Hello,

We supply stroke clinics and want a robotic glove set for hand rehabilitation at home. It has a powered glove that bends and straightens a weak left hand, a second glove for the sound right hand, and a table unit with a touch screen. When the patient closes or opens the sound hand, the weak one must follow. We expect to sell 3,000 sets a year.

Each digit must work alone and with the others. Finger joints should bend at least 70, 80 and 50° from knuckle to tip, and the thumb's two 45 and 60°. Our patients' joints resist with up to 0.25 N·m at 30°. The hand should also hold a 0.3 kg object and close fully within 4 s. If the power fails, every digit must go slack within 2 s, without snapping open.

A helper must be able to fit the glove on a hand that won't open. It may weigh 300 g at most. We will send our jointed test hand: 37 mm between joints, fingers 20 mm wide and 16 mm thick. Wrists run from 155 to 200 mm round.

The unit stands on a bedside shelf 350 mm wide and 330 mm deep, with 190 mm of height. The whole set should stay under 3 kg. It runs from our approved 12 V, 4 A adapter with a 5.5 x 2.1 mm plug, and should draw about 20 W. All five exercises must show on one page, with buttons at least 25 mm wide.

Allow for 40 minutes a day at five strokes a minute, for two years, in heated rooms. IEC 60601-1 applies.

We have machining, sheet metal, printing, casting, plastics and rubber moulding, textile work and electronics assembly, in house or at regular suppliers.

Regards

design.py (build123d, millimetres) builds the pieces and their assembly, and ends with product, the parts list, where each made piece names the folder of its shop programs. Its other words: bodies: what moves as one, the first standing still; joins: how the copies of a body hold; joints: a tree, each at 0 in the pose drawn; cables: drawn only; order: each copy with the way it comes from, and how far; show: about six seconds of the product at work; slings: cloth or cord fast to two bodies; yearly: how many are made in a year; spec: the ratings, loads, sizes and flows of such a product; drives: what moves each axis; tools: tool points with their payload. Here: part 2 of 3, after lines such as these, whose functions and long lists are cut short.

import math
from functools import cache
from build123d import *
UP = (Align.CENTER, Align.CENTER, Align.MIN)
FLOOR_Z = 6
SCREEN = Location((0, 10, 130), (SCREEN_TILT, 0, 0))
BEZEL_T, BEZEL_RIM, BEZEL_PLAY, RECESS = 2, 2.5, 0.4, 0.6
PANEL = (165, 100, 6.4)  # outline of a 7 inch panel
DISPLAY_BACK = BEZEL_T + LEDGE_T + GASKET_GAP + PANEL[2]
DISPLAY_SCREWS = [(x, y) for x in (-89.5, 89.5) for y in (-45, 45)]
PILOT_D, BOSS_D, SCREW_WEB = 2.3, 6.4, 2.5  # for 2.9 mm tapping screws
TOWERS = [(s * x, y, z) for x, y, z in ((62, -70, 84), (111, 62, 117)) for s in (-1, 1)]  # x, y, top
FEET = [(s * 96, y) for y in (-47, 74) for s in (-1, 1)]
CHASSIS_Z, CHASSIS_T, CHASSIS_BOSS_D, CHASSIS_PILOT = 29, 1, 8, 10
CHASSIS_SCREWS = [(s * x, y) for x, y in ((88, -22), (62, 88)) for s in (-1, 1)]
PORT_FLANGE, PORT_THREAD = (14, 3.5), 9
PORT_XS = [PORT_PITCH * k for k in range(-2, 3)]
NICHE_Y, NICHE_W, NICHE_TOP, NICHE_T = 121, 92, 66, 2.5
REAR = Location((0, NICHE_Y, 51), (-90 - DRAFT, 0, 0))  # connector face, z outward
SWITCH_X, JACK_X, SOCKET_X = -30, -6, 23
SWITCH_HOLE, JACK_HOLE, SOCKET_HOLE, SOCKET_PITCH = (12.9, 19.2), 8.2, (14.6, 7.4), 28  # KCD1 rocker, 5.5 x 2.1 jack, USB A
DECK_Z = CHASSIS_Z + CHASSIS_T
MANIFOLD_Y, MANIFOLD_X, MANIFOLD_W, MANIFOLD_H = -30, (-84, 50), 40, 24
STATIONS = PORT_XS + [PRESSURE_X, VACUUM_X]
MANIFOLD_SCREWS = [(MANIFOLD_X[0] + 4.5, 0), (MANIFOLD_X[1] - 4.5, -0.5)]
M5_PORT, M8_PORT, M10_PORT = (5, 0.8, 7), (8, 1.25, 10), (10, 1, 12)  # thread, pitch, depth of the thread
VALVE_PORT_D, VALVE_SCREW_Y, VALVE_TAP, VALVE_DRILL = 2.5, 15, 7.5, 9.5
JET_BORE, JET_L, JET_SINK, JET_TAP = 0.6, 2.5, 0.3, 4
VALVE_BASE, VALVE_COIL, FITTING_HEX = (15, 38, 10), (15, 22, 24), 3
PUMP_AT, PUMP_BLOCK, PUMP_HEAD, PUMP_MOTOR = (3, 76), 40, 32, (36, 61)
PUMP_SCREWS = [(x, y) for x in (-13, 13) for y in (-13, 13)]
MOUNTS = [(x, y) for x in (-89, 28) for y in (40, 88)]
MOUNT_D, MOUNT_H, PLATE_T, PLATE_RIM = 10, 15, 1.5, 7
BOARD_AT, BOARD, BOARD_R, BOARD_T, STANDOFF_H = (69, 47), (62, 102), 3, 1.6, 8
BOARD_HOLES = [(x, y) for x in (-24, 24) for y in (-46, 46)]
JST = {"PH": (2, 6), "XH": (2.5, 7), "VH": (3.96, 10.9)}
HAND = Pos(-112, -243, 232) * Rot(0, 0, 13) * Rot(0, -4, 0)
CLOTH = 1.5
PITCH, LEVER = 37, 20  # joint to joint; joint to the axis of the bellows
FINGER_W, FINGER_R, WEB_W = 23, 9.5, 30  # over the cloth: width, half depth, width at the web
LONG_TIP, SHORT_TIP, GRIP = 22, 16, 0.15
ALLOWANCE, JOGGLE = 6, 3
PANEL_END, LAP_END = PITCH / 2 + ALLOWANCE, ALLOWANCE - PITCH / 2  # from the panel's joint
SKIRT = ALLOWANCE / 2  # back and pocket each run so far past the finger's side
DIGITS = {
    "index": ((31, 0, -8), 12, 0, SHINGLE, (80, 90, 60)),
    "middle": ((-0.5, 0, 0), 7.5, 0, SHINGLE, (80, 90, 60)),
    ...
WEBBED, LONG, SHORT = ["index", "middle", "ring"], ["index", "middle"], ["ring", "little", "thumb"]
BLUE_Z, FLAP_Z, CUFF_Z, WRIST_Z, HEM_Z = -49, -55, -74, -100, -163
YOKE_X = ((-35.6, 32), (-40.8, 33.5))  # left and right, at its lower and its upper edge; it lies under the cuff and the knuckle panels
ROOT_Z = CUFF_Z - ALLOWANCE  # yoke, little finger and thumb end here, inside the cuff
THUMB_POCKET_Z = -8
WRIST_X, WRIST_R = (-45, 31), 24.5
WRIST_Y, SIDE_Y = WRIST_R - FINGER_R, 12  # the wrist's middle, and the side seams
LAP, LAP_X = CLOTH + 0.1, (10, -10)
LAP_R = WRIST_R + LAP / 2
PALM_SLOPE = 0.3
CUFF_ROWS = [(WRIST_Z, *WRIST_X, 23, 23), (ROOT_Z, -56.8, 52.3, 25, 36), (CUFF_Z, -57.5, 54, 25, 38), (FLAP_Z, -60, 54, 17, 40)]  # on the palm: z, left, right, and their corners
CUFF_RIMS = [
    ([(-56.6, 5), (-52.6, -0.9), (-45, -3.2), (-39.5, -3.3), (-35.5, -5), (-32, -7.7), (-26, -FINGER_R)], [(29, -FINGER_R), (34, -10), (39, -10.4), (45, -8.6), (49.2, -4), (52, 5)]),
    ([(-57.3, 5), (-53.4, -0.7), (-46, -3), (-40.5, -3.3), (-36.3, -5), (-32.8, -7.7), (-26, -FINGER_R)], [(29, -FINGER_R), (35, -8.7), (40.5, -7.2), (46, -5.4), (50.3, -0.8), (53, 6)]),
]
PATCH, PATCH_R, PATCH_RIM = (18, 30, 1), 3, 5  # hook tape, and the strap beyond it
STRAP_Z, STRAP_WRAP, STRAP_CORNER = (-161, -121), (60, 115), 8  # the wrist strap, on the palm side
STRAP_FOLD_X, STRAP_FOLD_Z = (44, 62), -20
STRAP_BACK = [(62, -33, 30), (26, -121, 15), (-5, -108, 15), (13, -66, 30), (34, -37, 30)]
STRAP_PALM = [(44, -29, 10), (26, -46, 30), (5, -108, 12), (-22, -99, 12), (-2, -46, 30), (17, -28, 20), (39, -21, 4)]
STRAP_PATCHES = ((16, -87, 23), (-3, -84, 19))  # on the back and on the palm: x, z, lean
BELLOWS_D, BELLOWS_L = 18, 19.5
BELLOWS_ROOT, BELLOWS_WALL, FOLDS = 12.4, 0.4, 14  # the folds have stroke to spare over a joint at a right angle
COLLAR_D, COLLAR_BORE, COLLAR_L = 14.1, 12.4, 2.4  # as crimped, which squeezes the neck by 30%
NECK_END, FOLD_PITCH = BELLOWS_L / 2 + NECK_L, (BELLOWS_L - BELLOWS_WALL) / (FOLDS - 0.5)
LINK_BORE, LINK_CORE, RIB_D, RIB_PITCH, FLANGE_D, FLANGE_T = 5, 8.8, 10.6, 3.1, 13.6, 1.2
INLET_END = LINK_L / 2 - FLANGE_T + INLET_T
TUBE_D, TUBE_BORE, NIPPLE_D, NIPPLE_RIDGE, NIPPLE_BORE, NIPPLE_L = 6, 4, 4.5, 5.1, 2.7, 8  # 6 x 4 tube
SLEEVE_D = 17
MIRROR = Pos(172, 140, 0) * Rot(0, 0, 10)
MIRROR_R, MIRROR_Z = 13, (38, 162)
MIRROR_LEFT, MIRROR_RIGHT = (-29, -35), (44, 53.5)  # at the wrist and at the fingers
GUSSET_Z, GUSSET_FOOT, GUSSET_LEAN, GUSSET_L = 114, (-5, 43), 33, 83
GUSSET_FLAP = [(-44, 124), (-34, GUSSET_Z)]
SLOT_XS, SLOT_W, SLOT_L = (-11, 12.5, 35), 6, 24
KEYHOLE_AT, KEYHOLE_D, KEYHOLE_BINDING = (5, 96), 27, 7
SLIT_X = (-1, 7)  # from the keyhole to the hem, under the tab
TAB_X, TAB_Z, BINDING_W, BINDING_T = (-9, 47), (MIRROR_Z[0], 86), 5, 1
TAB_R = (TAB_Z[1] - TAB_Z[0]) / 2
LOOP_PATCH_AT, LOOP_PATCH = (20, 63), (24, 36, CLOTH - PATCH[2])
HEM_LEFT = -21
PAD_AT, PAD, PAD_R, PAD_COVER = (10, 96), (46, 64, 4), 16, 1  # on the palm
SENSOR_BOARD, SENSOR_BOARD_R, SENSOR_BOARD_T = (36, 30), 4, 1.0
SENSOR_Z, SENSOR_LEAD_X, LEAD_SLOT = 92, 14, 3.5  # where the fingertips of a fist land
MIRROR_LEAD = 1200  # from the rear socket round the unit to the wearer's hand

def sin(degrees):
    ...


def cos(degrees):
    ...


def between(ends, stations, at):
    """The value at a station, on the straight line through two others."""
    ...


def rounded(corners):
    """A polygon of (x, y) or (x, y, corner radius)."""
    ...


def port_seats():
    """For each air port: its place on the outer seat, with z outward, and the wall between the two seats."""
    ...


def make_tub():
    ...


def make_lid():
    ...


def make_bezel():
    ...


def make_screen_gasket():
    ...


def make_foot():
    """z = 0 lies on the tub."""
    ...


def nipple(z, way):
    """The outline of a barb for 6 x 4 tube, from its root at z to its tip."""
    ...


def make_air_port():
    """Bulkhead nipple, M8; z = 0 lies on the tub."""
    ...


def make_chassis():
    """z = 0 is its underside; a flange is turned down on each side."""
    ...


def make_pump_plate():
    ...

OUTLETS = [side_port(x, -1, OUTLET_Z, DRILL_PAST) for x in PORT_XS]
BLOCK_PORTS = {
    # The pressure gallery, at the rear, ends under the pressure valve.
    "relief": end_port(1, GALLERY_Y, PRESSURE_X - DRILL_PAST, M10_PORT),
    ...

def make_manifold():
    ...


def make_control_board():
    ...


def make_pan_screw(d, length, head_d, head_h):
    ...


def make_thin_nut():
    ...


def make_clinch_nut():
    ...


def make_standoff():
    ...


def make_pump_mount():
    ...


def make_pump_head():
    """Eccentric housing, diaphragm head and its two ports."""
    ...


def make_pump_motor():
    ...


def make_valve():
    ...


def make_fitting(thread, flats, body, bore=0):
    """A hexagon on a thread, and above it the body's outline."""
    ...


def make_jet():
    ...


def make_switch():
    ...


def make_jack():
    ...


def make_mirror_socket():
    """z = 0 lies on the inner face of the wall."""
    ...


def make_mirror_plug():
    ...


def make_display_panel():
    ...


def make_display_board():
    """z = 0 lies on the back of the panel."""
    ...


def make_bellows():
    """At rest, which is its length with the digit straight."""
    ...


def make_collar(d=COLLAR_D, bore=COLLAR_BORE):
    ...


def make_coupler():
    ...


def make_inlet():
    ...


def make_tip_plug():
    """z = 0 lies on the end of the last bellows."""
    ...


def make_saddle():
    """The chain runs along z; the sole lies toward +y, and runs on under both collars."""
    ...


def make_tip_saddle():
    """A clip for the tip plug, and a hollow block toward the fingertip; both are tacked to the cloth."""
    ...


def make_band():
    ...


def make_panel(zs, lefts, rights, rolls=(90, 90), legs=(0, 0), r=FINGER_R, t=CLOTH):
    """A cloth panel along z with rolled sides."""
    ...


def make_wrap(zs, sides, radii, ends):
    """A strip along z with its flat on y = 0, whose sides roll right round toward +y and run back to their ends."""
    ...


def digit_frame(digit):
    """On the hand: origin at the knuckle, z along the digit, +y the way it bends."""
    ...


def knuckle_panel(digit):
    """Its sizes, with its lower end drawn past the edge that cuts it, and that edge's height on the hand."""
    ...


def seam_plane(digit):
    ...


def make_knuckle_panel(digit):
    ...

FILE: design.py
def make_thumb_panel():
    """The thumb meets the cuff at a slant, so its edge is cut square to the cloth and not to the seam."""
    zs = knuckle_panel("thumb")[0]["zs"]
    with BuildPart() as last:
        with BuildSketch(Plane.XY.offset(zs[0])):
            add(last_section(FINGER_W, CLOTH / 2))
        extrude(amount=zs[1] - zs[0])
        split(bisect_by=Plane.XZ.offset(-SKIRT))
        split(bisect_by=seam_plane("thumb"))
    with BuildPart() as part:
        thicken(last.faces().filter_by(GeomType.CYLINDER) + last.faces().filter_by(Plane.YZ) + [last.faces().sort_by(Axis.Y)[0]], CLOTH / 2, both=True)
    return part.part


def last_section(width, inset):
    """A finger's back over the cloth, or by inset under it, with its sides carried straight on toward +y."""
    r = FINGER_R - inset
    with BuildSketch() as sketch:
        with Locations((0, ALLOWANCE / 2)):
            RectangleRounded(width - 2 * inset, 2 * r + ALLOWANCE, r)
    return sketch.sketch


def finger_last(rows, inset, tip=0):
    """Through rows of z, width, and how far the cloth is sunk there; with a tip it runs on to a round end."""
    with BuildPart() as part:
        if rows[1:]:
            for z, width, sunk in rows:
                with BuildSketch(Plane.XY.offset(z)):
                    add(last_section(width, sunk + inset))
            loft(ruled=True)
        if tip:
            z, width, sunk = rows[-1]
            with BuildSketch(Plane.XY.offset(z)):
                add(last_section(width, sunk + inset))
            extrude(amount=PITCH / 2 + tip - sunk - inset - z)
            fillet(part.edges().group_by(Axis.Z)[-1], FINGER_R - 0.3 - sunk - inset)
    return part.part


def make_formed_panel(rows, tip=0):
    """A finger's back or a pocket, as it comes off its last."""
    with BuildPart() as part:
        add(finger_last(rows, 0, tip))
        add(finger_last(rows, CLOTH, tip), mode=Mode.SUBTRACT)
        split(bisect_by=Plane.XZ.offset(-SKIRT))
    return part.part


def tongue(width):
    """The rows of a panel's lower end, which lies under the panel before it."""
    return [(-PANEL_END, width, CLOTH), (LAP_END, width, CLOTH), (LAP_END + JOGGLE, width, 0)]


FINGERTIP = tongue(FINGER_W)
FINGER_PANEL = tongue(FINGER_W) + [(PANEL_END, FINGER_W, 0)]
WEB_PANEL = tongue(WEB_W - 1) + [(-LAP_END, FINGER_W, 0), (PANEL_END, FINGER_W, 0)]
# The pockets lap the outside of the backs, and so take no room from the finger.
POCKET_PANEL = [(-PANEL_END, FINGER_W, -CLOTH)]
THUMB_POCKET = [(z, FINGER_W, -layer * CLOTH) for z, layer in ((THUMB_POCKET_Z, 1), (-LAP_END - JOGGLE, 1), (-LAP_END, 2), (PITCH / 2, 2))]
YOKE = dict(zs=(ROOT_Z, BLUE_Z + ALLOWANCE), lefts=[x[0] for x in YOKE_X], rights=[x[1] for x in YOKE_X], r=FINGER_R - CLOTH)
WRIST_BAND = dict(zs=(HEM_Z, WRIST_Z), sides=WRIST_X, radii=(LAP_R, WRIST_R), ends=LAP_X)
STRAP_LIFT = PATCH[2] + CLOTH
WRIST_STRAP = dict(zs=STRAP_Z, lefts=[-WRIST_X[1] - STRAP_LIFT] * 2, rights=[-WRIST_X[0] + STRAP_LIFT] * 2, r=LAP_R + STRAP_LIFT, rolls=STRAP_WRAP[::-1])
PATCH_ARC = math.degrees(PATCH[0] / (LAP_R + PATCH[2] / 2))


def make_wrist_strap():
    with BuildPart() as part:
        add(make_panel(**WRIST_STRAP))
        for end in part.faces().filter_by(GeomType.PLANE).sort_by(SortBy.AREA)[:2]:
            fillet([part.edges().sort_by_distance(edge.center())[0] for edge in end.edges().sort_by(SortBy.LENGTH)[:2]], STRAP_CORNER)
    return part.part


def make_wrist_patch():
    """Hook tape as it lies round the wrist, about z from -y toward +x."""
    with BuildPart() as part:
        with BuildSketch(Plane.YZ):
            with Locations((-LAP_R - PATCH[2] / 2, 0)):
                Rectangle(PATCH[2], PATCH[1])
        revolve(axis=Axis.Z, revolution_arc=PATCH_ARC)
        fillet(part.edges().sort_by(SortBy.LENGTH)[:4], PATCH_R)
    return part.part


def finger_end(inset, z0, z1):
    """A finger's section with a round end at z1."""
    with BuildPart() as part:
        with BuildSketch(Plane.XY.offset(z0)):
            SlotOverall(FINGER_W - 2 * inset, 2 * (FINGER_R - inset))
        extrude(amount=z1 - inset - z0)
        fillet(part.edges().group_by(Axis.Z)[-1], FINGER_R - 0.3 - inset)
    return part.part


def palm_y(z, lift=LAP):
    """The outer face of the palm flap, or without its lift that of the cloth under it."""
    return WRIST_Y + WRIST_R + lift - PALM_SLOPE * (z - WRIST_Z)


@cache
def back_last(inset):
    """The back of the heel of the hand over the cloth, or by inset under it."""
    rims = [
        (z, [Spline((left, SIDE_Y), *rim[0], tangents=((0, -1), (1, 0))), Spline(*rim[1], (right, SIDE_Y), tangents=((1, 0), (0, 1)))])
        for (z, left, right, *_), rim in zip(CUFF_ROWS[1:], CUFF_RIMS)
    ]
    with BuildPart() as part:
        with BuildSketch(Plane.XY.offset(WRIST_Z)):
            with Locations((sum(WRIST_X) / 2, WRIST_Y)):
                SlotOverall(WRIST_X[1] - WRIST_X[0] - 2 * inset, 2 * (WRIST_R - inset))
            split(bisect_by=Plane.XZ.offset(-SIDE_Y))
        for z, curves in rims:
            with BuildSketch(Plane.XY.offset(z)):
                with BuildLine():
                    a, b = [Spline(*[curve @ (k / 12) + (curve % (k / 12)).rotate(Axis.Z, 90) * inset for k in range(13)]) for curve in curves]
                    Line(a @ 1, b @ 0)
                    Line(b @ 1, a @ 0)
                make_face()
        loft(ruled=True)
    return part.part


@cache
def palm_last(inset, lift):
    """Its palm side, likewise."""
    with BuildPart() as part:
        for z, left, right, left_corner, right_corner in CUFF_ROWS:
            depth = palm_y(z, lift) - inset - SIDE_Y
            with BuildSketch(Plane.XY.offset(z)):
                with BuildLine():
                    a = EllipticalCenterArc((right - right_corner, SIDE_Y), right_corner - inset, depth, start_angle=0, arc_size=90)
                    b = EllipticalCenterArc((left + left_corner, SIDE_Y), left_corner - inset, depth, start_angle=90, arc_size=90)
                    Line(a @ 1, b @ 0)
                    Line(b @ 1, a @ 0)
                make_face()
        loft(ruled=True)
    return part.part


def make_cuff_back():
    with BuildPart() as part:
        add(back_last(0))
        add(back_last(CLOTH), mode=Mode.SUBTRACT)
    return part.part


def make_palm_flap():
    with BuildPart() as part:
        add(palm_last(0, LAP))
        add(palm_last(CLOTH, LAP), mode=Mode.SUBTRACT)
        split(bisect_by=Plane.YZ.offset(LAP_X[0]), keep=Keep.BOTTOM)
    return part.part


def make_cuff_palm():
    """The thumb's side, under the flap."""
    with BuildPart() as part:
        add(palm_last(0, 0))
        add(palm_last(CLOTH, 0), mode=Mode.SUBTRACT)
        split(bisect_by=Plane.YZ.offset(LAP_X[1]))
        split(bisect_by=Plane.XY.offset(CUFF_Z), keep=Keep.BOTTOM)
    return part.part


def make_hook_patch():
    with BuildPart() as part:
        with BuildSketch():
            RectangleRounded(*PATCH[:2], PATCH_R)
        extrude(amount=PATCH[2])
    return part.part


PALM_ANGLE = math.degrees(math.atan(PALM_SLOPE))
# The thumb strap's fold touches the plane of its back leg and that of its palm leg.
FOLD_R = (palm_y(STRAP_FOLD_Z) + FINGER_R + PATCH[2] * (1 + 1 / cos(PALM_ANGLE))) / (1 + 1 / cos(PALM_ANGLE))
FOLD = Pos(0, FOLD_R - FINGER_R - PATCH[2], STRAP_FOLD_Z)
PALM_LEG = FOLD * Rot(PALM_ANGLE, 0, 0)


def strap_legs():
    """Both legs of the thumb strap as x and the run from the fold."""
    start = STRAP_FOLD_Z + FOLD_R * sin(PALM_ANGLE)
    left, right = STRAP_FOLD_X
    back = [(right, 0), *[(x, z - STRAP_FOLD_Z, r) for x, z, r in STRAP_BACK], (left, 0)]
    palm = [(right, 0), *[(x, (z - start) / cos(PALM_ANGLE), r) for x, z, r in STRAP_PALM], (left, 0)]
    return back, palm


def make_thumb_strap():
    back, palm = strap_legs()
    with BuildPart() as part:
        with BuildSketch(Plane(FOLD * Plane.XZ.offset(FOLD_R).location)):
            add(rounded(back))
        extrude(amount=CLOTH, dir=(0, -1, 0))
        with BuildSketch(Plane(PALM_LEG * Plane.XZ.offset(-FOLD_R).location)):
            add(rounded(palm))
        extrude(amount=CLOTH, dir=(0, cos(PALM_ANGLE), sin(PALM_ANGLE)))
        with BuildSketch(Plane(FOLD)):
            with Locations((sum(STRAP_FOLD_X) / 2, -FOLD_R - CLOTH / 2)):
                Rectangle(STRAP_FOLD_X[1] - STRAP_FOLD_X[0], CLOTH)
        revolve(axis=Axis(FOLD.position, (-1, 0, 0)), revolution_arc=180 - PALM_ANGLE)
    return part.part


# ================================================================ Mirror glove
def mirror_panel():
    return dict(zs=MIRROR_Z, lefts=MIRROR_LEFT, rights=MIRROR_RIGHT, r=MIRROR_R)


GUSSET_TOP = (between(MIRROR_LEFT, MIRROR_Z, GUSSET_Z) + MIRROR_R, GUSSET_Z)
GUSSET = Pos(GUSSET_FOOT[0], 0, GUSSET_FOOT[1]) * Rot(0, -GUSSET_LEAN, 0)


def make_mirror_half(back):
    with BuildPart() as part:
        add(make_panel(**mirror_panel()))
        with BuildSketch(Plane.XZ):
            add(rounded([GUSSET_TOP, (-60, GUSSET_Z), (-60, 0), (GUSSET_FOOT[0], 0), GUSSET_FOOT]))
            with Locations(*[(x, MIRROR_Z[1]) for x in SLOT_XS]):
                SlotOverall(2 * SLOT_L, SLOT_W, rotation=90)
            if back:
                with Locations(KEYHOLE_AT):
                    Circle(KEYHOLE_D / 2)
                with Locations((sum(SLIT_X) / 2, KEYHOLE_AT[1])):
                    Rectangle(SLIT_X[1] - SLIT_X[0], KEYHOLE_AT[1], align=(Align.CENTER, Align.MAX))
        extrude(amount=2 * MIRROR_R, both=True, mode=Mode.SUBTRACT)
        if not back:
            mirror(part.part, about=Plane.XZ, mode=Mode.REPLACE)
    return part.part


def gusset_flap():
    """One flap of the thumb stall, across and along its fold."""
    corners = [(GUSSET.inverse() * Pos(x, 0, z)).position for x, z in (*GUSSET_FLAP, GUSSET_TOP)]
    return [(0, 0), (0, GUSSET_L), *[(p.X, p.Z) for p in corners]]


def make_thumb_stall():
    with BuildPart() as part:
        with BuildSketch():
            Circle(MIRROR_R)
            Circle(MIRROR_R - CLOTH, mode=Mode.SUBTRACT)
            split(bisect_by=Plane.YZ, keep=Keep.BOTTOM)
        extrude(amount=GUSSET_L)
        with BuildSketch(Plane.XZ.offset(MIRROR_R), Plane.XZ.offset(CLOTH - MIRROR_R)):
            add(rounded(gusset_flap()))
        extrude(amount=CLOTH, dir=(0, 1, 0))
    return part.part


def make_fourchette():
    """The gusset between two finger stalls; z = 0 at the open end."""
    with BuildPart() as part:
        with BuildSketch(Plane.XZ):
            SlotOverall(2 * SLOT_L, SLOT_W, rotation=90)
            SlotOverall(2 * (SLOT_L - CLOTH), SLOT_W - 2 * CLOTH, rotation=90, mode=Mode.SUBTRACT)
        extrude(amount=MIRROR_R, both=True)
        split(bisect_by=Plane.XY, keep=Keep.BOTTOM)
    return part.part


def make_flat(sketch, thickness):
    """A piece cut from sheet."""
    with BuildPart() as part:
        with BuildSketch():
            add(sketch)
        extrude(amount=thickness, dir=(0, 0, 1))
    return part.part


def tab_shape(inset=0):
    with BuildSketch() as sketch:
        with Locations((TAB_X[1] - TAB_R, TAB_Z[0] + TAB_R)):
            Circle(TAB_R - inset)
            Rectangle(TAB_X[1] - TAB_R - TAB_X[0], 2 * (TAB_R - inset), align=(Align.MAX, Align.CENTER))
    return sketch.sketch


def tab_binding_shape():
    with BuildSketch() as sketch:
        add(tab_shape())
        add(tab_shape(BINDING_W), mode=Mode.SUBTRACT)
    return sketch.sketch


def keyhole_binding_shape():
    """It runs on down the slit's edge, under the tab's root."""
    with BuildSketch() as sketch:
        with Locations(KEYHOLE_AT):
            Circle(KEYHOLE_D / 2 + KEYHOLE_BINDING)
        with Locations((TAB_X[0], TAB_Z[0] + BINDING_W)):
            Rectangle(SLIT_X[0] - TAB_X[0], TAB_Z[1] - TAB_Z[0], align=Align.MIN)
        with Locations(KEYHOLE_AT):
            Circle(KEYHOLE_D / 2, mode=Mode.SUBTRACT)
        with Locations((SLIT_X[0], TAB_Z[1])):
            Rectangle(100, 100, align=(Align.MIN, Align.MAX), mode=Mode.SUBTRACT)
    return sketch.sketch


def loop_patch_shape():
    with BuildSketch() as sketch:
        with Locations(LOOP_PATCH_AT):
            RectangleRounded(*LOOP_PATCH[:2], PATCH_R)
    return sketch.sketch


# Its flat lies on the palm, and its ends at the slit.
HEM_BINDING = dict(zs=(TAB_Z[0], TAB_Z[0] + BINDING_W), sides=(-MIRROR_RIGHT[0] - CLOTH, CLOTH - HEM_LEFT), radii=[MIRROR_R + CLOTH] * 2, ends=(-SLIT_X[1], -SLIT_X[0]))


def pad_shape(pocket):
    with BuildSketch() as sketch:
        with Locations(PAD_AT):
            RectangleRounded(*PAD[:2], PAD_R)
        if pocket:
            with Locations((PAD_AT[0], SENSOR_Z)):
                RectangleRounded(SENSOR_BOARD[0] + 1, SENSOR_BOARD[1] + 1, SENSOR_BOARD_R, mode=Mode.SUBTRACT)
                Rectangle(PAD[0], LEAD_SLOT, align=(Align.MIN, Align.CENTER), mode=Mode.SUBTRACT)
    return sketch.sketch


def make_sensor_board():
    with BuildPart() as part:
        with BuildSketch():
            RectangleRounded(*SENSOR_BOARD, SENSOR_BOARD_R)
        extrude(amount=SENSOR_BOARD_T)
    return part.part


# ================================================================ The hands that wear the gloves
BONE_R = FINGER_R - CLOTH
TONGUE_W, SHOULDER = 8, BONE_R + 0.4
METACARPALS = dict(zip(DIGITS, (31, 38, 36, 45, 50)))


def bone(z0, z1, fork, hinged, inset=CLOTH):
    """A phalanx or a knuckle of the jointed hand, with its next joint or its tip at z1; a phalanx has a waist between its joints."""
    with BuildPart() as part:
        add(finger_end(inset, z0, z1 + FINGER_R * fork))
        if fork:
            with Locations((0, 0, z1 - SHOULDER)):
                Box(TONGUE_W + 0.04, 30, 30, align=UP, mode=Mode.SUBTRACT)
        if hinged:
            waist = [(z + PITCH, FINGER_W, sunk) for z, _, sunk in ((-PANEL_END - JOGGLE, 0, 0), *FINGERTIP)]
            add(finger_last(waist, -CLOTH) - finger_last(waist, CLOTH), mode=Mode.SUBTRACT)
            with BuildSketch(Plane.YZ):
                Circle(BONE_R - 1.2)
                Rectangle(2 * BONE_R - 2.4, z0 + 1, align=(Align.CENTER, Align.MIN))
            extrude(amount=TONGUE_W / 2, both=True)
    return part.part


def finger_pad(z0, z1):
    return Pos(0, 2 * (CLOTH + GRIP)) * finger_end(2 * CLOTH + GRIP, z0, z1)


def make_phalanx():
    """Its pad fills the pocket's mouth."""
    with BuildPart() as part:
        add(bone(SHOULDER, PITCH, True, True))
        add(finger_pad(SHOULDER + 1, PITCH - SHOULDER))
    return part.part


def make_end_phalanx(tip):
    """Its pad fills the pocket."""
    with BuildPart() as part:
        add(bone(SHOULDER, PITCH / 2 + tip, False, True, CLOTH - GRIP))
        add(finger_pad(-LAP_END, PITCH / 2 + tip))
    return part.part


def make_left_hand():
    """Forearm, palm and knuckles."""
    with BuildPart() as part:
        for z, left, right in ((CUFF_Z, -34, 30.5), (BLUE_Z + ALLOWANCE, -38.5, 31.8), (-20, -40, 38)):
            with BuildSketch(Plane.XY.offset(z)):
                back, palm = CLOTH + 0.1 - BONE_R, palm_y(z, 0) - CLOTH
                with Locations(((left + right) / 2, (back + palm) / 2)):
                    RectangleRounded(right - left, palm - back, BONE_R + 0.5)
        loft(ruled=True)
        with Locations((0, 0, WRIST_Z)):
            heel = Box(200, 200, CUFF_Z - WRIST_Z, align=UP)
        with BuildSketch(Plane.XY.offset(WRIST_Z)):
            with Locations((sum(WRIST_X) / 2, WRIST_Y)):
                SlotOverall(WRIST_X[1] - WRIST_X[0] - 2 * (CLOTH - GRIP), 2 * (WRIST_R - CLOTH + GRIP))
        extrude(amount=HEM_Z - WRIST_Z)
        for z, flare in ((HEM_Z, 0), (HEM_Z - 85, 22)):
            with BuildSketch(Plane.XY.offset(z)):
                with Locations((sum(WRIST_X) / 2, WRIST_Y - flare / 2)):
                    SlotOverall(WRIST_X[1] - WRIST_X[0] - 2 * (CLOTH - GRIP) + flare / 3, 2 * (WRIST_R - CLOTH + GRIP) + flare)
        loft(ruled=True)
        split(bisect_by=Plane(HAND.inverse()))
        for digit in ("little", "thumb"):
            with BuildSketch(Plane(digit_frame(digit)).offset(2 - METACARPALS[digit])):
                SlotOverall(FINGER_W + 3.6, 2 * FINGER_R + 3.6)
            extrude(amount=70, mode=Mode.SUBTRACT)
            with Locations(digit_frame(digit) * Pos(0, 0, -SHOULDER - 1)):
                Box(FINGER_W + 0.6, 70, 70, align=(Align.CENTER, Align.MIN, Align.MIN), mode=Mode.SUBTRACT)
        for digit in DIGITS:
            add(digit_frame(digit) * bone(-METACARPALS[digit], 0, True, False, CLOTH + 0.05))
        add([heel - back_last(CLOTH + 0.1) - palm_last(CLOTH + 0.1, 0), make_panel(**YOKE), make_panel(**{**YOKE, "r": FINGER_R})], mode=Mode.SUBTRACT)
    return part.part


def capsule(a, b, r0, r1):
    way = Vector(b) - Vector(a)
    with BuildPart() as part:
        with Locations(Plane(a, z_dir=way).location):
            Cone(r0, r1, way.length + r1, align=UP)
        fillet(part.edges().filter_by(GeomType.CIRCLE).sort_by_distance(b)[0], r1 - 0.3)
    return part.part


def make_right_hand():
    inner = MIRROR_R - CLOTH + GRIP
    with BuildPart() as part:
        for z, left in ((MIRROR_Z[0], -14), (GUSSET_Z, -30.5), (MIRROR_Z[1] - SLOT_L, -31.5)):
            right = between(MIRROR_RIGHT, MIRROR_Z, z) - CLOTH
            with BuildSketch(Plane.XY.offset(z)):
                with Locations(((left + right) / 2, 0)):
                    SlotOverall(right - left, 2 * inner)
        loft(ruled=True)
        for z, x, width, depth in ((0, 22, 49, 38), (20, 18, 49, 32), (MIRROR_Z[0], 16, 50, 2 * inner - 1)):
            with BuildSketch(Plane.XY.offset(z)):
                with Locations((x, 0)):
                    Ellipse(width / 2, depth / 2)
        loft()
        for root, tip, r in (((-22, 130), (-30, 190), 8), ((1, 130), (-2, 204), 8), ((23.5, 130), (25, 194), 7.6), ((43.5, 130), (45, 168), 5.6), ((-12, 54), (-55, 120), MIRROR_R - CLOTH)):
            add(capsule((root[0], 0, root[1]), (tip[0], 0, tip[1]), r, 0.8 * r))
    return part.part


# ================================================================ Where things stand
def along(digit, z, y=0.0):
    return HAND * digit_frame(digit) * Pos(0, y, z)


def joints_of(digit):
    return range(len(DIGITS[digit][4]))


JOINTS = [(digit, k) for digit in DIGITS for k in joints_of(digit)]
LINKS = [(digit, k) for digit, k in JOINTS if k]
LAST = {digit: joints_of(digit)[-1] for digit in DIGITS}
PALM_SIDE = Rot(0, 0, 180)
BLOCK = Pos(0, MANIFOLD_Y, DECK_Z)
FITTING = {name: BLOCK * place for name, (place, *_) in BLOCK_PORTS.items()}
PLATE = Pos(0, 0, DECK_Z + MOUNT_H)
PUMP = PLATE * Pos(*PUMP_AT, PLATE_T)
PCB = Pos(*BOARD_AT, CHASSIS_Z + STANDOFF_H)
FLIP = Rot(180, 0, 0)
WRIST_BACK = HAND * Pos(0, -FINGER_R, 0)
WRIST_PALM = WRIST_BACK * Pos(0, LAP_R, 0) * PALM_SIDE
# Each patch's own z points away from the hand.
PATCHES = [
    HAND * Location((STRAP_PATCHES[0][0], -FINGER_R, STRAP_PATCHES[0][1]), (90, 0, -STRAP_PATCHES[0][2])),
    HAND * Location((STRAP_PATCHES[1][0], palm_y(STRAP_PATCHES[1][1]), STRAP_PATCHES[1][1]), (PALM_ANGLE - 90, 0, STRAP_PATCHES[1][2])),
]
WRIST_PATCHES = [
    WRIST_PALM * Location((-x - side * LAP_R, 0, sum(STRAP_Z) / 2), (0, 0, side * (wrap - math.degrees(PATCH_RIM / LAP_R) - PATCH_ARC / 2) - PATCH_ARC / 2))
    for side, x, wrap in zip((1, -1), WRIST_X, STRAP_WRAP)
]
# The middle of each tube's colour band on the hand, and the way the tube runs there.
BANDS = {
    "index": ((12.5, -18, -116), (-0.1, 0, -1)),
    "middle": ((-26, -18, -107), (-0.22, 0, -1)),
    "ring": ((-50.5, -19, -107), (-0.19, 0, -1)),
    "little": ((-55, -8, -111), (-0.05, 0, -1)),
    "thumb": ((49, -8, -124), (-0.25, -0.15, -1)),
}
BAND_AT = {digit: HAND * Plane(at, z_dir=way).location for digit, (at, way) in BANDS.items()}


def on_mirror(y):
    """For pieces cut flat: their x and y lie along the mirror glove's x and z, from y toward the back."""
    return MIRROR * Plane.XZ.offset(-y).location


TAB_PATCH = on_mirror(-MIRROR_R - LOOP_PATCH[2]) * Pos(*LOOP_PATCH_AT, 0)
SENSOR_PCB = MIRROR * Location((PAD_AT[0], MIRROR_R, SENSOR_Z), (-90, 0, 0))

if __name__ == "__main__":
    tapping, m3x8, m4x6 = make_pan_screw(2.9, 9.5, 5.5, 2.4), make_pan_screw(3, 8, 5.6, 2.4), make_pan_screw(4, 6, 8, 3.1)
    valve_screw, block_screw, display_screw = make_pan_screw(3, 16, 5.6, 2.4), make_pan_screw(3, 30, 5.6, 2.4), make_pan_screw(2.9, 8, 5.5, 2.4)
    foot, port, nut, valve, mount, clinch, standoff = make_foot(), make_air_port(), make_thin_nut(), make_valve(), make_pump_mount(), make_clinch_nut(), make_standoff()
    hose_barb, jet = make_fitting(5, 7, nipple(FITTING_HEX, 1), NIPPLE_BORE), make_jet()
    pump_barb = make_fitting(5, 8, [(2.8, FITTING_HEX), (2.8, 7.5), (3.2, 7.5), (2.5, 11)], NIPPLE_BORE)
    bellows, collar, coupler, inlet, plug, saddle, tip_saddle = make_bellows(), make_collar(), make_coupler(), make_inlet(), make_tip_plug(), make_saddle(), make_tip_saddle()
    web_panel, long_end, short_end = make_formed_panel(WEB_PANEL), make_end_phalanx(LONG_TIP), make_end_phalanx(SHORT_TIP)
    long_tip, short_tip, long_pocket, short_pocket = (make_formed_panel(rows, tip) for rows in (FINGERTIP, POCKET_PANEL) for tip in (LONG_TIP, SHORT_TIP))
    patch, wrist_patch, band, phalanx, fourchette = make_hook_patch(), make_wrist_patch(), make_band(), make_phalanx(), make_fourchette()
    assembly = Compound(children=[
        Location() * make_tub(),  # Tub-1
        Location() * make_lid(),  # Lid-1
        SCREEN * Pos(0, 0, -BEZEL_T) * make_bezel(),  # Bezel-1
        SCREEN * Pos(0, 0, PANEL[2] - DISPLAY_BACK) * make_screen_gasket(),  # Screen gasket-1
        SCREEN * Pos(0, 0, -DISPLAY_BACK) * make_display_panel(),  # Display panel-1
        SCREEN * Pos(0, 0, -DISPLAY_BACK) * make_display_board(),  # Display board-1

        *[SCREEN * Pos(x, y, -DISPLAY_BACK - BOARD_T) * FLIP * display_screw for x, y in DISPLAY_SCREWS],  # Display screw
        *[Pos(x, y, FLOOR_Z) * foot for x, y in FEET],  # Foot
        *[Pos(x, y, FLOOR_Z - SCREW_WEB) * FLIP * tapping for x, y in FEET],  # Foot screw
        *[Pos(x, y, top - SCREW_WEB) * FLIP * tapping for x, y, top in TOWERS],  # Case screw
        *[place * port for place, _ in port_seats()],  # Air port
        *[place * Pos(0, 0, -wall) * FLIP * nut for place, wall in port_seats()],  # Port nut
        REAR * Pos(SWITCH_X, 0, 0) * make_switch(),  # Power switch-1
        REAR * Pos(JACK_X, 0, 0) * make_jack(),  # DC jack-1
        REAR * Pos(JACK_X, 0, -NICHE_T) * FLIP * nut,  # Jack nut-1
        REAR * Pos(SOCKET_X, 0, -NICHE_T) * make_mirror_socket(),  # Mirror socket-1
        *[REAR * Pos(SOCKET_X + s * SOCKET_PITCH / 2, 0, 0) * m3x8 for s in (-1, 1)],  # Socket screw
        REAR * Pos(SOCKET_X, 0, 0) * make_mirror_plug(),  # Mirror plug-1
        Pos(0, 0, CHASSIS_Z) * make_chassis(),  # Chassis-1
        *[Pos(x, y, DECK_Z) * tapping for x, y in CHASSIS_SCREWS],  # Chassis screw
        *[Pos(x, MANIFOLD_Y + y, CHASSIS_Z) * FLIP * clinch for x, y in MANIFOLD_SCREWS],  # Clinch nut
        *[PCB * Pos(x, y, -STANDOFF_H) * standoff for x, y in BOARD_HOLES],  # Standoff
        PCB * make_control_board(),  # Control board-1
        *[PCB * Pos(x, y, BOARD_T) * m3x8 for x, y in BOARD_HOLES],  # Board screw
        BLOCK * make_manifold(),  # Manifold-1
        *[BLOCK * Pos(x, y, MANIFOLD_H) * block_screw for x, y in MANIFOLD_SCREWS],  # Manifold screw
        *[BLOCK * Pos(x, 0, MANIFOLD_H - JET_SINK) * jet for x in PORT_XS],  # Jet, thread lock
        *[BLOCK * Pos(x, 0, MANIFOLD_H) * valve for x in STATIONS],  # Solenoid valve
        *[BLOCK * Pos(x, s * VALVE_SCREW_Y, MANIFOLD_H + VALVE_BASE[2]) * valve_screw for x in STATIONS for s in (-1, 1)],  # Valve screw
        *[BLOCK * place * hose_barb for place, *_ in OUTLETS],  # Hose barb
        *[FITTING[name] * pump_barb for name in ("feed", "suction")],  # Pump barb
        FITTING["relief"] * make_fitting(10, 13, [(6, FITTING_HEX), (6, 20), (4, 20), (4, 26)]),  # Relief valve-1
        FITTING["sensor"] * make_fitting(5, 7, [(1.5, FITTING_HEX), (1.5, 7), (1.8, 7), (1.3, 10)], 1.6),  # Sensor barb-1
        FITTING["breaker"] * make_fitting(8, 11, [(5, FITTING_HEX), (5, 15), (3.5, 15), (3.5, 19)]),  # Vacuum breaker-1
        FITTING["plug"] * make_fitting(8, 11, [(5, FITTING_HEX), (4.5, FITTING_HEX + 0.5)]),  # Gallery plug-1
        FITTING["intake"] * make_fitting(8, 12, [(6, FITTING_HEX), (6, 22, 2)]),  # Air filter-1
        FITTING["exhaust"] * make_fitting(5, 8, [(3.5, FITTING_HEX), (2.8, 12, 1)]),  # Silencer-1
        *[Pos(x, y, DECK_Z) * mount for x, y in MOUNTS],  # Pump mount
        *[Pos(x, y, CHASSIS_Z) * FLIP * m4x6 for x, y in MOUNTS],  # Mount screw, thread lock
        *[PLATE * Pos(x, y, PLATE_T) * m4x6 for x, y in MOUNTS],  # Mount screw, thread lock
        PLATE * make_pump_plate(),  # Pump plate-1
        PUMP * make_pump_head(),  # Pump head-1
        PUMP * Location((-PUMP_BLOCK / 2, 0, PUMP_BLOCK / 2), (0, -90, 0)) * make_pump_motor(),  # Pump motor-1
        *[PUMP * Pos(x, y, -PLATE_T) * FLIP * m3x8 for x, y in PUMP_SCREWS],  # Pump screw, thread lock
        HAND * make_left_hand(),  # Left hand-1
        *[along(d, 0) * phalanx for d in DIGITS],  # First phalanx
        *[along(d, PITCH) * phalanx for d in DIGITS if LAST[d] == 2],  # Second phalanx
        *[along(d, PITCH * LAST[d]) * long_end for d in LONG],  # Long end phalanx
        *[along(d, PITCH * LAST[d]) * short_end for d in SHORT],  # Short end phalanx
        WRIST_BACK * make_wrap(**WRIST_BAND),  # Wrist band-1
        HAND * make_cuff_back(),  # Cuff back-1
        HAND * make_cuff_palm(),  # Cuff palm-1
        HAND * make_palm_flap(),  # Palm flap-1
        HAND * make_panel(**YOKE),  # Yoke-1
        along("index", 0) * make_knuckle_panel("index"),  # Index knuckle panel-1
        along("middle", 0) * make_knuckle_panel("middle"),  # Middle knuckle panel-1
        along("ring", 0) * make_knuckle_panel("ring"),  # Ring knuckle panel-1
        along("little", 0) * make_knuckle_panel("little"),  # Little knuckle panel-1
        along("thumb", 0) * make_thumb_panel(),  # Thumb knuckle panel-1
        along("thumb", 0) * PALM_SIDE * make_formed_panel(THUMB_POCKET),  # Thumb pocket-1
        *[along(d, PITCH) * web_panel for d in WEBBED],  # Web panel
        along("little", PITCH) * make_formed_panel(FINGER_PANEL),  # Finger panel-1
        *[along(d, PITCH * LAST[d]) * long_tip for d in LONG],  # Long fingertip
        *[along(d, PITCH * LAST[d]) * short_tip for d in SHORT],  # Short fingertip
        *[along(d, PITCH * LAST[d]) * PALM_SIDE * long_pocket for d in LONG],  # Long pocket panel
        *[along(d, PITCH * LAST[d]) * PALM_SIDE * short_pocket for d in SHORT],  # Pocket panel
        *[place * patch for place in (*PATCHES, TAB_PATCH)],  # Hook patch
        *[place * wrist_patch for place in WRIST_PATCHES],  # Wrist patch
        HAND * make_thumb_strap(),  # Thumb strap-1
        WRIST_PALM * make_wrist_strap(),  # Wrist strap-1
        *[along(d, PITCH * (k - 0.5), -LEVER) * saddle for d, k in JOINTS],  # Saddle
        *[along(d, PITCH * LAST[d] + NECK_END + FLANGE_T + 0.15, -LEVER) * tip_saddle for d in DIGITS],  # Tip saddle
        *[along(d, PITCH * k, -LEVER) * bellows for d, k in JOINTS],  # Bellows
        *[along(d, PITCH * k + s * (NECK_END - COLLAR_L / 2 - 0.05), -LEVER) * collar for d, k in JOINTS for s in (-1, 1)],  # Collar
        *[along(d, -PITCH / 2, -LEVER) * inlet for d in DIGITS],  # Inlet
        *[along(d, PITCH * (k - 0.5), -LEVER) * coupler for d, k in LINKS],  # Coupler
        *[along(d, PITCH * LAST[d] + NECK_END, -LEVER) * plug for d in DIGITS],  # Tip plug
        BAND_AT["index"] * band,  # Index band-1
        BAND_AT["middle"] * band,  # Middle band-1
        BAND_AT["ring"] * band,  # Ring band-1
        BAND_AT["little"] * band,  # Little band-1
        BAND_AT["thumb"] * band,  # Thumb band-1
        MIRROR * make_right_hand(),  # Right hand-1
        MIRROR * make_mirror_half(True),  # Mirror back-1
        MIRROR * make_mirror_half(False),  # Mirror palm-1
        MIRROR * GUSSET * make_thumb_stall(),  # Thumb stall-1
        *[MIRROR * Pos(x, 0, MIRROR_Z[1]) * fourchette for x in SLOT_XS],  # Fourchette
        MIRROR * Pos(0, MIRROR_R + CLOTH, 0) * PALM_SIDE * make_wrap(**HEM_BINDING),  # Hem binding-1
        on_mirror(-MIRROR_R) * make_flat(keyhole_binding_shape(), CLOTH),  # Keyhole binding-1
        on_mirror(-MIRROR_R) * make_flat(loop_patch_shape(), LOOP_PATCH[2]),  # Loop patch-1
        on_mirror(-MIRROR_R - CLOTH) * make_flat(tab_shape(), CLOTH),  # Tab-1
        on_mirror(-MIRROR_R - 2 * CLOTH) * make_flat(tab_binding_shape(), BINDING_T),  # Tab binding-1
        on_mirror(MIRROR_R + PAD[2]) * make_flat(pad_shape(True), PAD[2]),  # Palm pad-1
        on_mirror(MIRROR_R + PAD[2] + PAD_COVER) * make_flat(pad_shape(False), PAD_COVER),  # Pad cover-1
        SENSOR_PCB * make_sensor_board(),  # Sensor board-1
    ])


# ================================================================ Product
YEARLY = 3000
BLUE, BLACK, ORANGE, SKIN = "#0a6fe0 fabric", "#1b1c1f fabric", "#e8691c fabric", "#dcae8e plastic"


def made(name, material, finish, folder=None, **more):
    return {name: {"folder": folder or name.lower().replace(" ", "_"), "material": material, "finish": finish, **more}}


def bought(name, what, finish=None, **more):
    return {name: {"bought": what, **({"finish": finish} if finish else {}), **more}}


def thread(male, d, pitch, z0, z1, x=0, y=0):
    return {"male": male, "d": d, "pitch": pitch, "from": [x, y, z0], "to": [x, y, z1]}


def point(place, *at):
    return list((place * Pos(*at)).position)


def way(place, *direction):
    return list((place * Pos(*direction)).position - place.position)


def copies(name, count, first=1):
    return [f"{name}-{k}" for k in range(first, first + count)]


DISPLAY = "7 inch serial touch display 800 x 480, 12 V 3 W"
AIR_PUMP = "diaphragm air pump with DC motor 12 V 7 W, 11 L/min, -75 to 250 kPa"
DUMMY = "jointed dummy hand, left"
M5_STUB, M8_STUB, M10_STUB = ([thread(True, d, pitch, 0, -d)] for d, pitch, _ in (M5_PORT, M8_PORT, M10_PORT))

pieces = {
    **made("Tub", "ABS", "#eeeef4 plastic"),
    **made("Lid", "ABS", "#f4f4f6 plastic"),
    **made("Bezel", "acrylic", "#0c0c0c plastic"),
    **made("Screen gasket", "foam", "black rubber"),
    **made("Foot", "rubber", "black rubber"),
    **made("Air port", "acetal (POM)", "black plastic", threads=[thread(True, 8, 1.25, 0, -PORT_THREAD)]),
    **made("Chassis", "galvanised steel DX51D", "zinc steel"),
    **made("Pump plate", "galvanised steel DX51D", "zinc steel"),
    **made("Manifold", "aluminium 6061-T6", "aluminium"),
    **made("Control board", "FR4", "green plastic"),
    **made("Sensor board", "FR4", "green plastic"),
    **made("Bellows", "LDPE", "#2a2c2e rubber", flexible=True),
    **made("Collar", "aluminium 3003-H14", "aluminium", set=True),
    **made("Coupler", "acetal (POM)", "black plastic"),
    **made("Inlet", "acetal (POM)", "black plastic"),
    **made("Tip plug", "acetal (POM)", "black plastic"),
    **made("Saddle", "PA6", "black plastic"),
    **made("Tip saddle", "PA6", "black plastic"),
    **{k: v for name in [f"{d.title()} knuckle panel" for d in DIGITS] for k, v in made(name, "fabric", BLUE).items()},
    **{k: v for name in ("Web panel", "Finger panel", "Long fingertip", "Short fingertip", "Long pocket panel", "Pocket panel", "Thumb pocket") for k, v in made(name, "fabric", BLUE).items()},
    **made("Thumb strap", "fabric", "#2a90f4 fabric"),
    **made("Wrist strap", "fabric", "#2a90f4 fabric"),
    **{k: v for name in ("Wrist band", "Cuff back", "Cuff palm", "Palm flap", "Yoke", "Hook patch", "Wrist patch", "Loop patch", "Mirror back", "Mirror palm", "Thumb stall", "Tab", "Pad cover") for k, v in made(name, "fabric", BLACK).items()},
    **{k: v for name in ("Fourchette", "Hem binding", "Keyhole binding", "Tab binding") for k, v in made(name, "fabric", ORANGE).items()},
    **made("Palm pad", "foam", BLACK),
    **{k: v for d, colour in zip(DIGITS, ("#dfe6ee", "#2c2e33", "#12a596", "#e6e24a", "#d8403c")) for k, v in made(f"{d.title()} band", "PVC", f"{colour} plastic", "band").items()},
    **bought("Display panel", DISPLAY, "#1430c0 plastic", material="glass", grams=170),
    **bought("Display board", DISPLAY, "green plastic", material="FR4", grams=80),
    **bought("Pump head", AIR_PUMP, "black plastic", material="acetal (POM)", grams=115, threads=[thread(False, 3, 0.5, 0, 7, x, y) for x, y in PUMP_SCREWS]),
    **bought("Pump motor", AIR_PUMP, "zinc steel", material="steel DC01", grams=190),
    **bought("Pump mount", "rubber bobbin 10 x 15, M4 at both ends", "black rubber", material="rubber NR", grams=3, threads=[thread(False, 4, 0.7, 0, 5.5), thread(False, 4, 0.7, MOUNT_H, MOUNT_H - 5.5)]),
    **bought("Solenoid valve", "3/2 universal solenoid valve 15 mm with gasket and lead, 12 V 1.5 W, vacuum to 300 kPa at any port", "#26282c plastic", material="PBT-GF30", grams=40),
    **bought("Hose barb", "hose barb M5 for 4 mm bore, with seal", "brass", material="brass C360", threads=M5_STUB),
    **bought("Pump barb", "hose barb M5 for 5 mm bore, with seal", "brass", material="brass C360", threads=M5_STUB),
    **bought("Sensor barb", "hose barb M5 for 2.5 mm bore, with seal", "brass", material="brass C360", threads=M5_STUB),
    **bought("Jet, thread lock", f"screw-in orifice M3, {JET_BORE} mm", "brass", material="brass C360", threads=[thread(True, 3, 0.5, 0, -JET_L)]),
    **bought("Relief valve", "relief valve M10x1, 180 kPa, with seal", "brass", material="brass C360", grams=21, threads=M10_STUB),
    **bought("Vacuum breaker", "vacuum relief valve M8, opens at -65 kPa, with seal", "brass", material="brass C360", grams=12, threads=M8_STUB),
    **bought("Gallery plug", "blanking plug M8, with seal", "brass", material="brass C360", threads=M8_STUB),
    **bought("Air filter", "inlet air filter M8", "white plastic", material="HDPE", grams=4, threads=M8_STUB),
    **bought("Silencer", "sintered silencer M5", "brass", material="sintered bronze", grams=3, threads=M5_STUB),
    **bought("Power switch", "snap-in rocker switch KCD1, 250 V 6 A, the stop switch", "black plastic", material="PA6", grams=4),
    **bought("DC jack", "JACK 5.5x2.1"),
    **bought("Mirror socket", "USB A panel socket with lead", "black plastic", material="PVC", grams=9, threads=[thread(False, 3, 0.5, 0, -7, s * SOCKET_PITCH / 2) for s in (-1, 1)]),
    **bought("Mirror plug", f"USB A plug, moulded on its {MIRROR_LEAD / 1000} m lead", "#b8b8be plastic", material="PVC", grams=6),
    **bought("Port nut", "ISO4035 M8"),
    **bought("Jack nut", "ISO4035 M8x1"),
    **bought("Clinch nut", "CLINCH M3"),
    **bought("Standoff", "STANDOFF M3x8"),
    **bought("Display screw", "TAPPING 2.9x8"),
    **bought("Valve screw", "ISO7045 M3x16"),
    **bought("Manifold screw", "ISO7045 M3x30"),
    **bought("Mount screw, thread lock", "ISO7045 M4x6"),
    **{name: {"bought": "ISO7045 M3x8"} for name in ("Board screw", "Pump screw, thread lock", "Socket screw")},
    **{name: {"bought": "TAPPING 2.9x9.5"} for name in ("Foot screw", "Case screw", "Chassis screw")},
    **bought("Left hand", DUMMY, SKIN, material="PVC", grams=190, prop=True),
    **{k: v for name in ("First phalanx", "Second phalanx", "Long end phalanx", "Short end phalanx") for k, v in bought(name, DUMMY, SKIN, material="PVC", grams=4, prop=True).items()},
    **bought("Right hand", "dummy hand, right", SKIN, material="PVC", grams=130, prop=True),
}

# ---------------------------------------------------------------- The digits
WORK_BAR, RELIEF_BAR, SPEED = 1.5, 1.8, 45
PISTON = math.pi / 4 * ((BELLOWS_D - 2 * BELLOWS_WALL + BELLOWS_ROOT) / 2) ** 2  # the bellows' effective area, mm2
TORQUE_PER_BAR = 0.1 * PISTON * LEVER / 1000
SPRING_PER_DEGREE, RATED_AT = 0.003, 30  # what bellows and cloth take of it, in N m, and the bend at which the drives are rated
RATED, PEAK = (round(bar * TORQUE_PER_BAR - SPRING_PER_DEGREE * RATED_AT, 2) for bar in (WORK_BAR, RELIEF_BAR))
GRASP_KG = 0.3  # a light everyday grasp, shared by the five digits; estimated
JOINT_NAMES = {digit: ("base", "end") if digit == "thumb" else ("knuckle", "middle joint", "end joint") for digit in DIGITS}

bodies, joints, drives, slings, tools, flows = {"frame": ["Tub-1"]}, [], [], [], [], []
joins, cloth_steps, chain_steps = [], [], []
for n, digit in enumerate(DIGITS, 1):
    size, m = ("Long", LONG.index(digit)) if digit in LONG else ("Short", SHORT.index(digit))
    last, first = LAST[digit], JOINTS.index((digit, 0)) + 1
    links = ["frame"] + [f"{digit} link {k + 1}" for k in joints_of(digit)]
    bones = [f"First phalanx-{n}", f"Second phalanx-{n}"][:last] + [f"{size} end phalanx-{m + 1}"]
    backs = [f"{digit.title()} knuckle panel-1", f"Web panel-{n}" if digit in WEBBED else "Finger panel-1"][:last] + [f"{size} fingertip-{m + 1}"]
    pockets = {last: f"Long pocket panel-{m + 1}" if digit in LONG else f"Pocket panel-{m + 1}", **({0: "Thumb pocket-1"} if digit == "thumb" else {})}
    nodes = [f"Inlet-{n}", *copies("Coupler", last, LINKS.index((digit, 1)) + 1), f"Tip plug-{n}"]
    saddles = [*copies("Saddle", last + 1, first), f"Tip saddle-{n}"]
    back, ahead = way(along(digit, 0), 0, -1, 0), way(along(digit, 0), 0, 0, 1)
    steps = [{"put": [nodes[0]]}]
    for k, limit in enumerate(DIGITS[digit][4]):
        name, folds = f"{digit} {JOINT_NAMES[digit][k]}", f"Bellows-{first + k}"
        collars, cloth = copies("Collar", 2, 2 * (first + k) - 1), [backs[k], pockets[k]] if k in pockets else [backs[k]]
        bodies[links[k]] += [collars[0]]
        bodies[links[k + 1]] = [bones[k], saddles[k + 1], nodes[k + 1], folds, collars[1], *cloth[1:]]
        bodies[links[k + (k == last)]] += [backs[k]]
        # The pivot is the wearer's own joint, and its range the glove's stroke; bellows and neoprene bend and stretch over it
        joints.append({"name": name, "type": "hinge", "on": links[k], "moves": links[k + 1], "at": point(along(digit, PITCH * k), 0, 0, 0), "axis": way(along(digit, 0), -1, 0, 0), "range": [0, limit], "flexes": folds})
        # A digit's bellows share one valve, so five channels work the fourteen joints
        # Pressure bends the joint; the spring of bellows and cloth and then the vacuum straighten it.
        drives.append({"joint": name, "by": [nodes[k], folds], "rated": RATED, "peak": PEAK, "speed": SPEED})
        slings += [[panel, links[k], links[k + 1]] for panel in cloth]
        # Each neck takes its loose collar, then its barb; a jig holds the chain's keels in line while the collars are crimped.
        joins += [[folds, nodes[k + j], "press"] for j in (0, 1)] + [[ring, folds, "crimp"] for ring in collars]
        # A saddle's bar tacks go through the panel under it and through the next panel's tongue.
        joins += [[backs[k], piece, "sew"] for piece in (*saddles[k:k + 2], *cloth[1:])]
        chain_steps.append({"group": name, "steps": [{"put": [folds]}, *[{"put": [ring], "from": [s * v for v in ahead], "travel": 10} for ring, s in zip(collars, (-1, 1))]]})
        steps += [{"put": [piece], "from": ahead, "travel": 25} for piece in (f"@{name}", nodes[k + 1])]
    joins += [[node, seat, "snap"] for node, seat in zip(nodes, saddles)] + [[*pair, "sew"] for pair in zip(backs, backs[1:last])]
    cloth_steps += [{"put": [piece], "from": back, "travel": 16} for piece in backs[::-1]]
    cloth_steps += [{"put": [piece], "from": [-v for v in back], "travel": 14} for piece in pockets.values()]
    chain_steps += [{"put": saddles, "from": back, "travel": 14}]
    chain_steps += [{"group": f"{digit} chain", "steps": steps}, {"put": [f"@{digit} chain"], "from": back, "travel": 25}]
    tools.append({"on": pockets[last], "at": point(along(digit, PITCH * (last + 0.5) + 4, FINGER_R + CLOTH), 0, 0, 0), "payload_kg": GRASP_KG / len(DIGITS)})
    flows.append({"of": "air", "bar": WORK_BAR, "in": point(along(digit, -PITCH / 2 - INLET_END - NIPPLE_L + 1, -LEVER), 0, 0, 0), "out": point(along(digit, PITCH * last, -LEVER), 0, 0, 0), "bore": 2})

# Each strap is sewn down at one end. Its other end hooks anywhere on the cuff, which is all loop cloth, so the lap closes on any wrist from 140 to 210 round.
# The mirror glove's tab is sewn on at one side of the slit, and hooks onto the loop patch at the other.
SEAMS = [
    *[("Wrist band-1", piece) for piece in ("Cuff back-1", "Cuff palm-1", "Palm flap-1")], *[("Cuff back-1", piece) for piece in ("Cuff palm-1", "Palm flap-1", "Yoke-1")],
    *[("Yoke-1", f"{digit.title()} knuckle panel-1") for digit in WEBBED], *[("Middle knuckle panel-1", f"{digit} knuckle panel-1") for digit in ("Index", "Ring")],
    *[("Little knuckle panel-1", piece) for piece in ("Cuff back-1", "Palm flap-1", "Yoke-1", "Ring knuckle panel-1")],
    *[("Thumb knuckle panel-1", piece) for piece in ("Cuff back-1", "Cuff palm-1")], ("Thumb pocket-1", "Pocket panel-3"),
    ("Thumb strap-1", "Hook patch-1"), ("Thumb strap-1", "Hook patch-2"), ("Hook patch-2", "Palm flap-1"),
    ("Wrist strap-1", "Wrist patch-1"), ("Wrist strap-1", "Wrist patch-2"), ("Wrist patch-1", "Wrist band-1"),
    ("Mirror back-1", "Mirror palm-1"), ("Thumb stall-1", "Mirror back-1"), ("Thumb stall-1", "Mirror palm-1"),
    *[(piece, half) for piece in (*copies("Fourchette", 3), "Hem binding-1") for half in ("Mirror back-1", "Mirror palm-1")],
    ("Keyhole binding-1", "Mirror back-1"), ("Loop patch-1", "Mirror back-1"), *[("Tab-1", piece) for piece in ("Keyhole binding-1", "Hem binding-1", "Hook patch-3", "Tab binding-1")],
    ("Palm pad-1", "Mirror palm-1"), ("Pad cover-1", "Palm pad-1"),
]
joins += [[*pair, "sew"] for pair in SEAMS]
# The bezel lies on transfer tape, and the gasket on its own adhesive back
joins += [["Bezel-1", "Lid-1", "glue"], ["Screen gasket-1", "Display panel-1", "glue"]]
joins += [["Sensor board-1", "Mirror palm-1", "glue"], ["Power switch-1", "Tub-1", "snap"]]
# The socket's spring fingers hold the plug, which pulls out by hand
joins += [["Mirror plug-1", "Mirror socket-1", "press"]]
# Self-clinching: the sheet flows into a groove of the shank, which is drawn plain
joins += [[insert, "Chassis-1", "press"] for insert in copies("Clinch nut", 2) + copies("Standoff", 4)]


# ---------------------------------------------------------------- Order of assembly
def put(names, side, travel=25):
    return {"put": [names] if isinstance(names, str) else names, "from": list(side), "travel": travel}


def group(name, first, *steps):
    return {"group": name, "steps": [{"put": [first] if isinstance(first, str) else first}, *steps]}


ABOVE, BELOW, FRONT, BEHIND, LEFT, RIGHT = (0, 0, 1), (0, 0, -1), (0, -1, 0), (0, 1, 0), (-1, 0, 0), (1, 0, 0)
OUT, IN = way(REAR, *ABOVE), way(REAR, *BELOW)
HAND_BACK, HAND_PALM, MIRROR_BACK, MIRROR_PALM = way(HAND, *FRONT), way(HAND, *BEHIND), way(MIRROR, *FRONT), way(MIRROR, *BEHIND)

order = [
    {"put": ["Tub-1"]},
    put(copies("Foot", 4), BELOW), put(copies("Foot screw", 4), BELOW),
    *[step for k, (place, _) in enumerate(port_seats(), 1) for step in (put(f"Air port-{k}", way(place, *ABOVE)), put(f"Port nut-{k}", way(place, *BELOW)))],
    group("chassis", "Chassis-1", put(copies("Clinch nut", 2) + copies("Standoff", 4), BELOW), put(copies("Pump mount", 4), ABOVE), put(copies("Mount screw, thread lock", 4), BELOW)),
    put("@chassis", ABOVE, 110), put(copies("Chassis screw", 4), ABOVE),
    put(["Power switch-1", "DC jack-1"], OUT), put(["Jack nut-1", "Mirror socket-1"], IN), put(copies("Socket screw", 2), OUT),
    group(
        "valve block", "Manifold-1", put(copies("Hose barb", 5), FRONT), put(copies("Pump barb", 2) + ["Sensor barb-1"], BEHIND), put("Vacuum breaker-1", LEFT),
        put("Gallery plug-1", RIGHT), put("Relief valve-1", RIGHT), put(copies("Jet, thread lock", 5), ABOVE), put(copies("Solenoid valve", 7), ABOVE), put(copies("Valve screw", 14), ABOVE),
    ),
    put("@valve block", ABOVE, 100), put(copies("Manifold screw", 2), ABOVE, 40),
    group("pump", ["Pump head-1", "Pump motor-1"], put("Pump plate-1", BELOW), put(copies("Pump screw, thread lock", 4), BELOW)),
    put("@pump", ABOVE, 90), put(copies("Mount screw, thread lock", 4, 5), ABOVE),
    put("Control board-1", ABOVE, 90), put(copies("Board screw", 4), ABOVE),
    # Filter and silencer are screwed in by hand, and changed with only the lid off.
    *[{"put": [piece], "path": [out, [0, 0, 80]]} for piece, out in (("Air filter-1", [-10, 0, 0]), ("Silencer-1", [0, -6, 0]))],
    group("display", ["Display panel-1", "Display board-1"], put("Screen gasket-1", way(SCREEN, *ABOVE))),
    group("lid", "Lid-1", put("@display", way(SCREEN, *BELOW), 80), put(copies("Display screw", 4), way(SCREEN, *BELOW)), put("Bezel-1", way(SCREEN, *ABOVE))),
    put("@lid", ABOVE, 60), put(copies("Case screw", 4), BELOW, 130),
    put(["Left hand-1", *copies("First phalanx", 5), *copies("Second phalanx", 4), *copies("Long end phalanx", 2), *copies("Short end phalanx", 3)], ABOVE),
    {"put": ["Wrist band-1"], "in_place": "wound"},
    put("Yoke-1", HAND_BACK, 40), *cloth_steps,
    put("Cuff back-1", HAND_BACK, 40), *[put(piece, HAND_PALM, 40) for piece in ("Cuff palm-1", "Palm flap-1")],
    put("Hook patch-1", HAND_BACK), put("Hook patch-2", HAND_PALM), *[put(f"Wrist patch-{k}", way(place, *FRONT)) for k, place in enumerate(WRIST_PATCHES, 1)],
    *[{"put": [strap], "in_place": "wound"} for strap in ("Wrist strap-1", "Thumb strap-1")],
    *chain_steps,
    # The bands are shrunk onto the tubes, which are among the cables, before these go on their inlets
    *[put(f"{digit.title()} band-1", way(BAND_AT[digit], *ABOVE)) for digit in DIGITS],
    put("Right hand-1", ABOVE), put("Mirror back-1", MIRROR_BACK),
    group("mirror palm", "Mirror palm-1", *[put(piece, MIRROR_PALM) for piece in ("Sensor board-1", "Palm pad-1", "Pad cover-1")]),
    put("@mirror palm", MIRROR_PALM), put(copies("Fourchette", 3), ABOVE, 60), put("Thumb stall-1", way(MIRROR * GUSSET, *LEFT), 40),
    {"put": ["Hem binding-1"], "in_place": "wound"}, *[put(piece, MIRROR_BACK) for piece in ("Keyhole binding-1", "Loop patch-1", "Hook patch-3", "Tab-1", "Tab binding-1")],
    put("Mirror plug-1", OUT),
]


# ---------------------------------------------------------------- Tubes and leads
def at(place, spot, heading, body="frame"):
    return [body, point(place, *spot), way(place, *Vector(heading).normalized())]


def via(spot, heading):
    return at(Location(), spot, heading)


def line(d, finish, *through):
    return {"d": d, "finish": finish, "through": list(through)}


LOOP_AT, LOOP_R, SLEEVE_Z = (-38, -308), 58, SLEEVE_D / 2 + 0.2
SLEEVE = [Location((LOOP_AT[0] + LOOP_R * sin(a), LOOP_AT[1] - LOOP_R * cos(a), SLEEVE_Z), (0, 0, a)) for a in (-60, -15, 40, 95)] + [Location((6, -172, SLEEVE_Z), (0, 0, 95))]
# Each tube's port, its place round the sleeve, and a point on its way down from the cuff.
TUBES = {
    "thumb": (0, 162, ((-76, -268, 38), (-0.35, -0.5, -0.8))),
    "index": (1, 234, ((-98, -274, 42), (-0.08, -0.45, -0.9))),
    "middle": (2, 90, ((-132, -281, 48), (0.3, -0.4, -0.85))),
    "ring": (3, 306, ((-150, -290, 42), (0.45, -0.3, -0.85))),
    "little": (4, 18, ((-153, -281, 44), (0.3, -0.35, -0.9))),
}
BUNDLE_R = TUBE_D / 2 / sin(36) + 0.1
PUMP_HOSES = [[via((-47, 16, 47), (-1, 10, 0))], [via((-69, 20, 48), (0, 1, 1)), via((-51, 38, 72), (9, 2, 4))]]
SENSOR_HOSE_Z, CLEAR_HOSE = 7, "#d8dde0 rubber"
COIL_AT, COIL_R, COIL_WRAP, COIL_PITCH = (5, 215), 47, 990, 3.2
COIL = [Location((*COIL_AT, COIL_PITCH * (0.5 + a / 360)), (0, 0, -a)) for a in range(0, COIL_WRAP + 1, 45)]


def socket(spot, series, pole=(0, 0)):
    """Where a lead enters its socket; pole: a single wire's side of the middle, along x and y."""
    pitch, high = JST[series]
    return at(PCB, (spot[0] + pole[0] * pitch / 2, spot[1] + pole[1] * pitch / 2, BOARD_T + high), BELOW)


# One supply rail: 12 V, 4 A (2.9 A at the peak, 1.7 A running) from a bought plug-in adapter, which is left out, through the jack and the rocker switch, which stops everything and so vents all digits, to J1 (JST VH, 2 poles, 10 A).
#   Fuse F1, 2.5 A slow, and the polarity guard Q9 feed the 12 V rail; U1 makes 5 V, 0.1 A, for the controller U2 and the buzzer.
#   Valves 1 to 5 (digits), 6 (pressure), 7 (vacuum), 0.125 A each: Q1 to Q7, sockets J11 to J17 (JST PH, 2 poles, 2 A), a two-core lead each.
#   Pump, 0.6 A running and 1.8 A starting: Q8 with PWM, the resettable fuse F2 (holds 0.75 A, trips at 1.5 A, so in a stall), socket J18 (JST XH, 2 poles, 3 A), one wire to each terminal.
#   Display, 12 V, 0.25 A, and its serial line: J2 (JST XH, 4 poles), a four-core lead with slack for lifting the lid.
#   Mirror glove's six palm switches in parallel, 5 V through a pull-up: J3 (JST XH, 3 poles), a screened two-core lead to the rear socket, then the plug and the grey cable, which is sewn down in the pad's slot.
#   Pressure sensor U3 on the board: a 4 mm hose from the pressure gallery.
cables = [line(SLEEVE_D, "#17181a fabric", *[at(place, (0, 0, 0), RIGHT) for place in SLEEVE])]
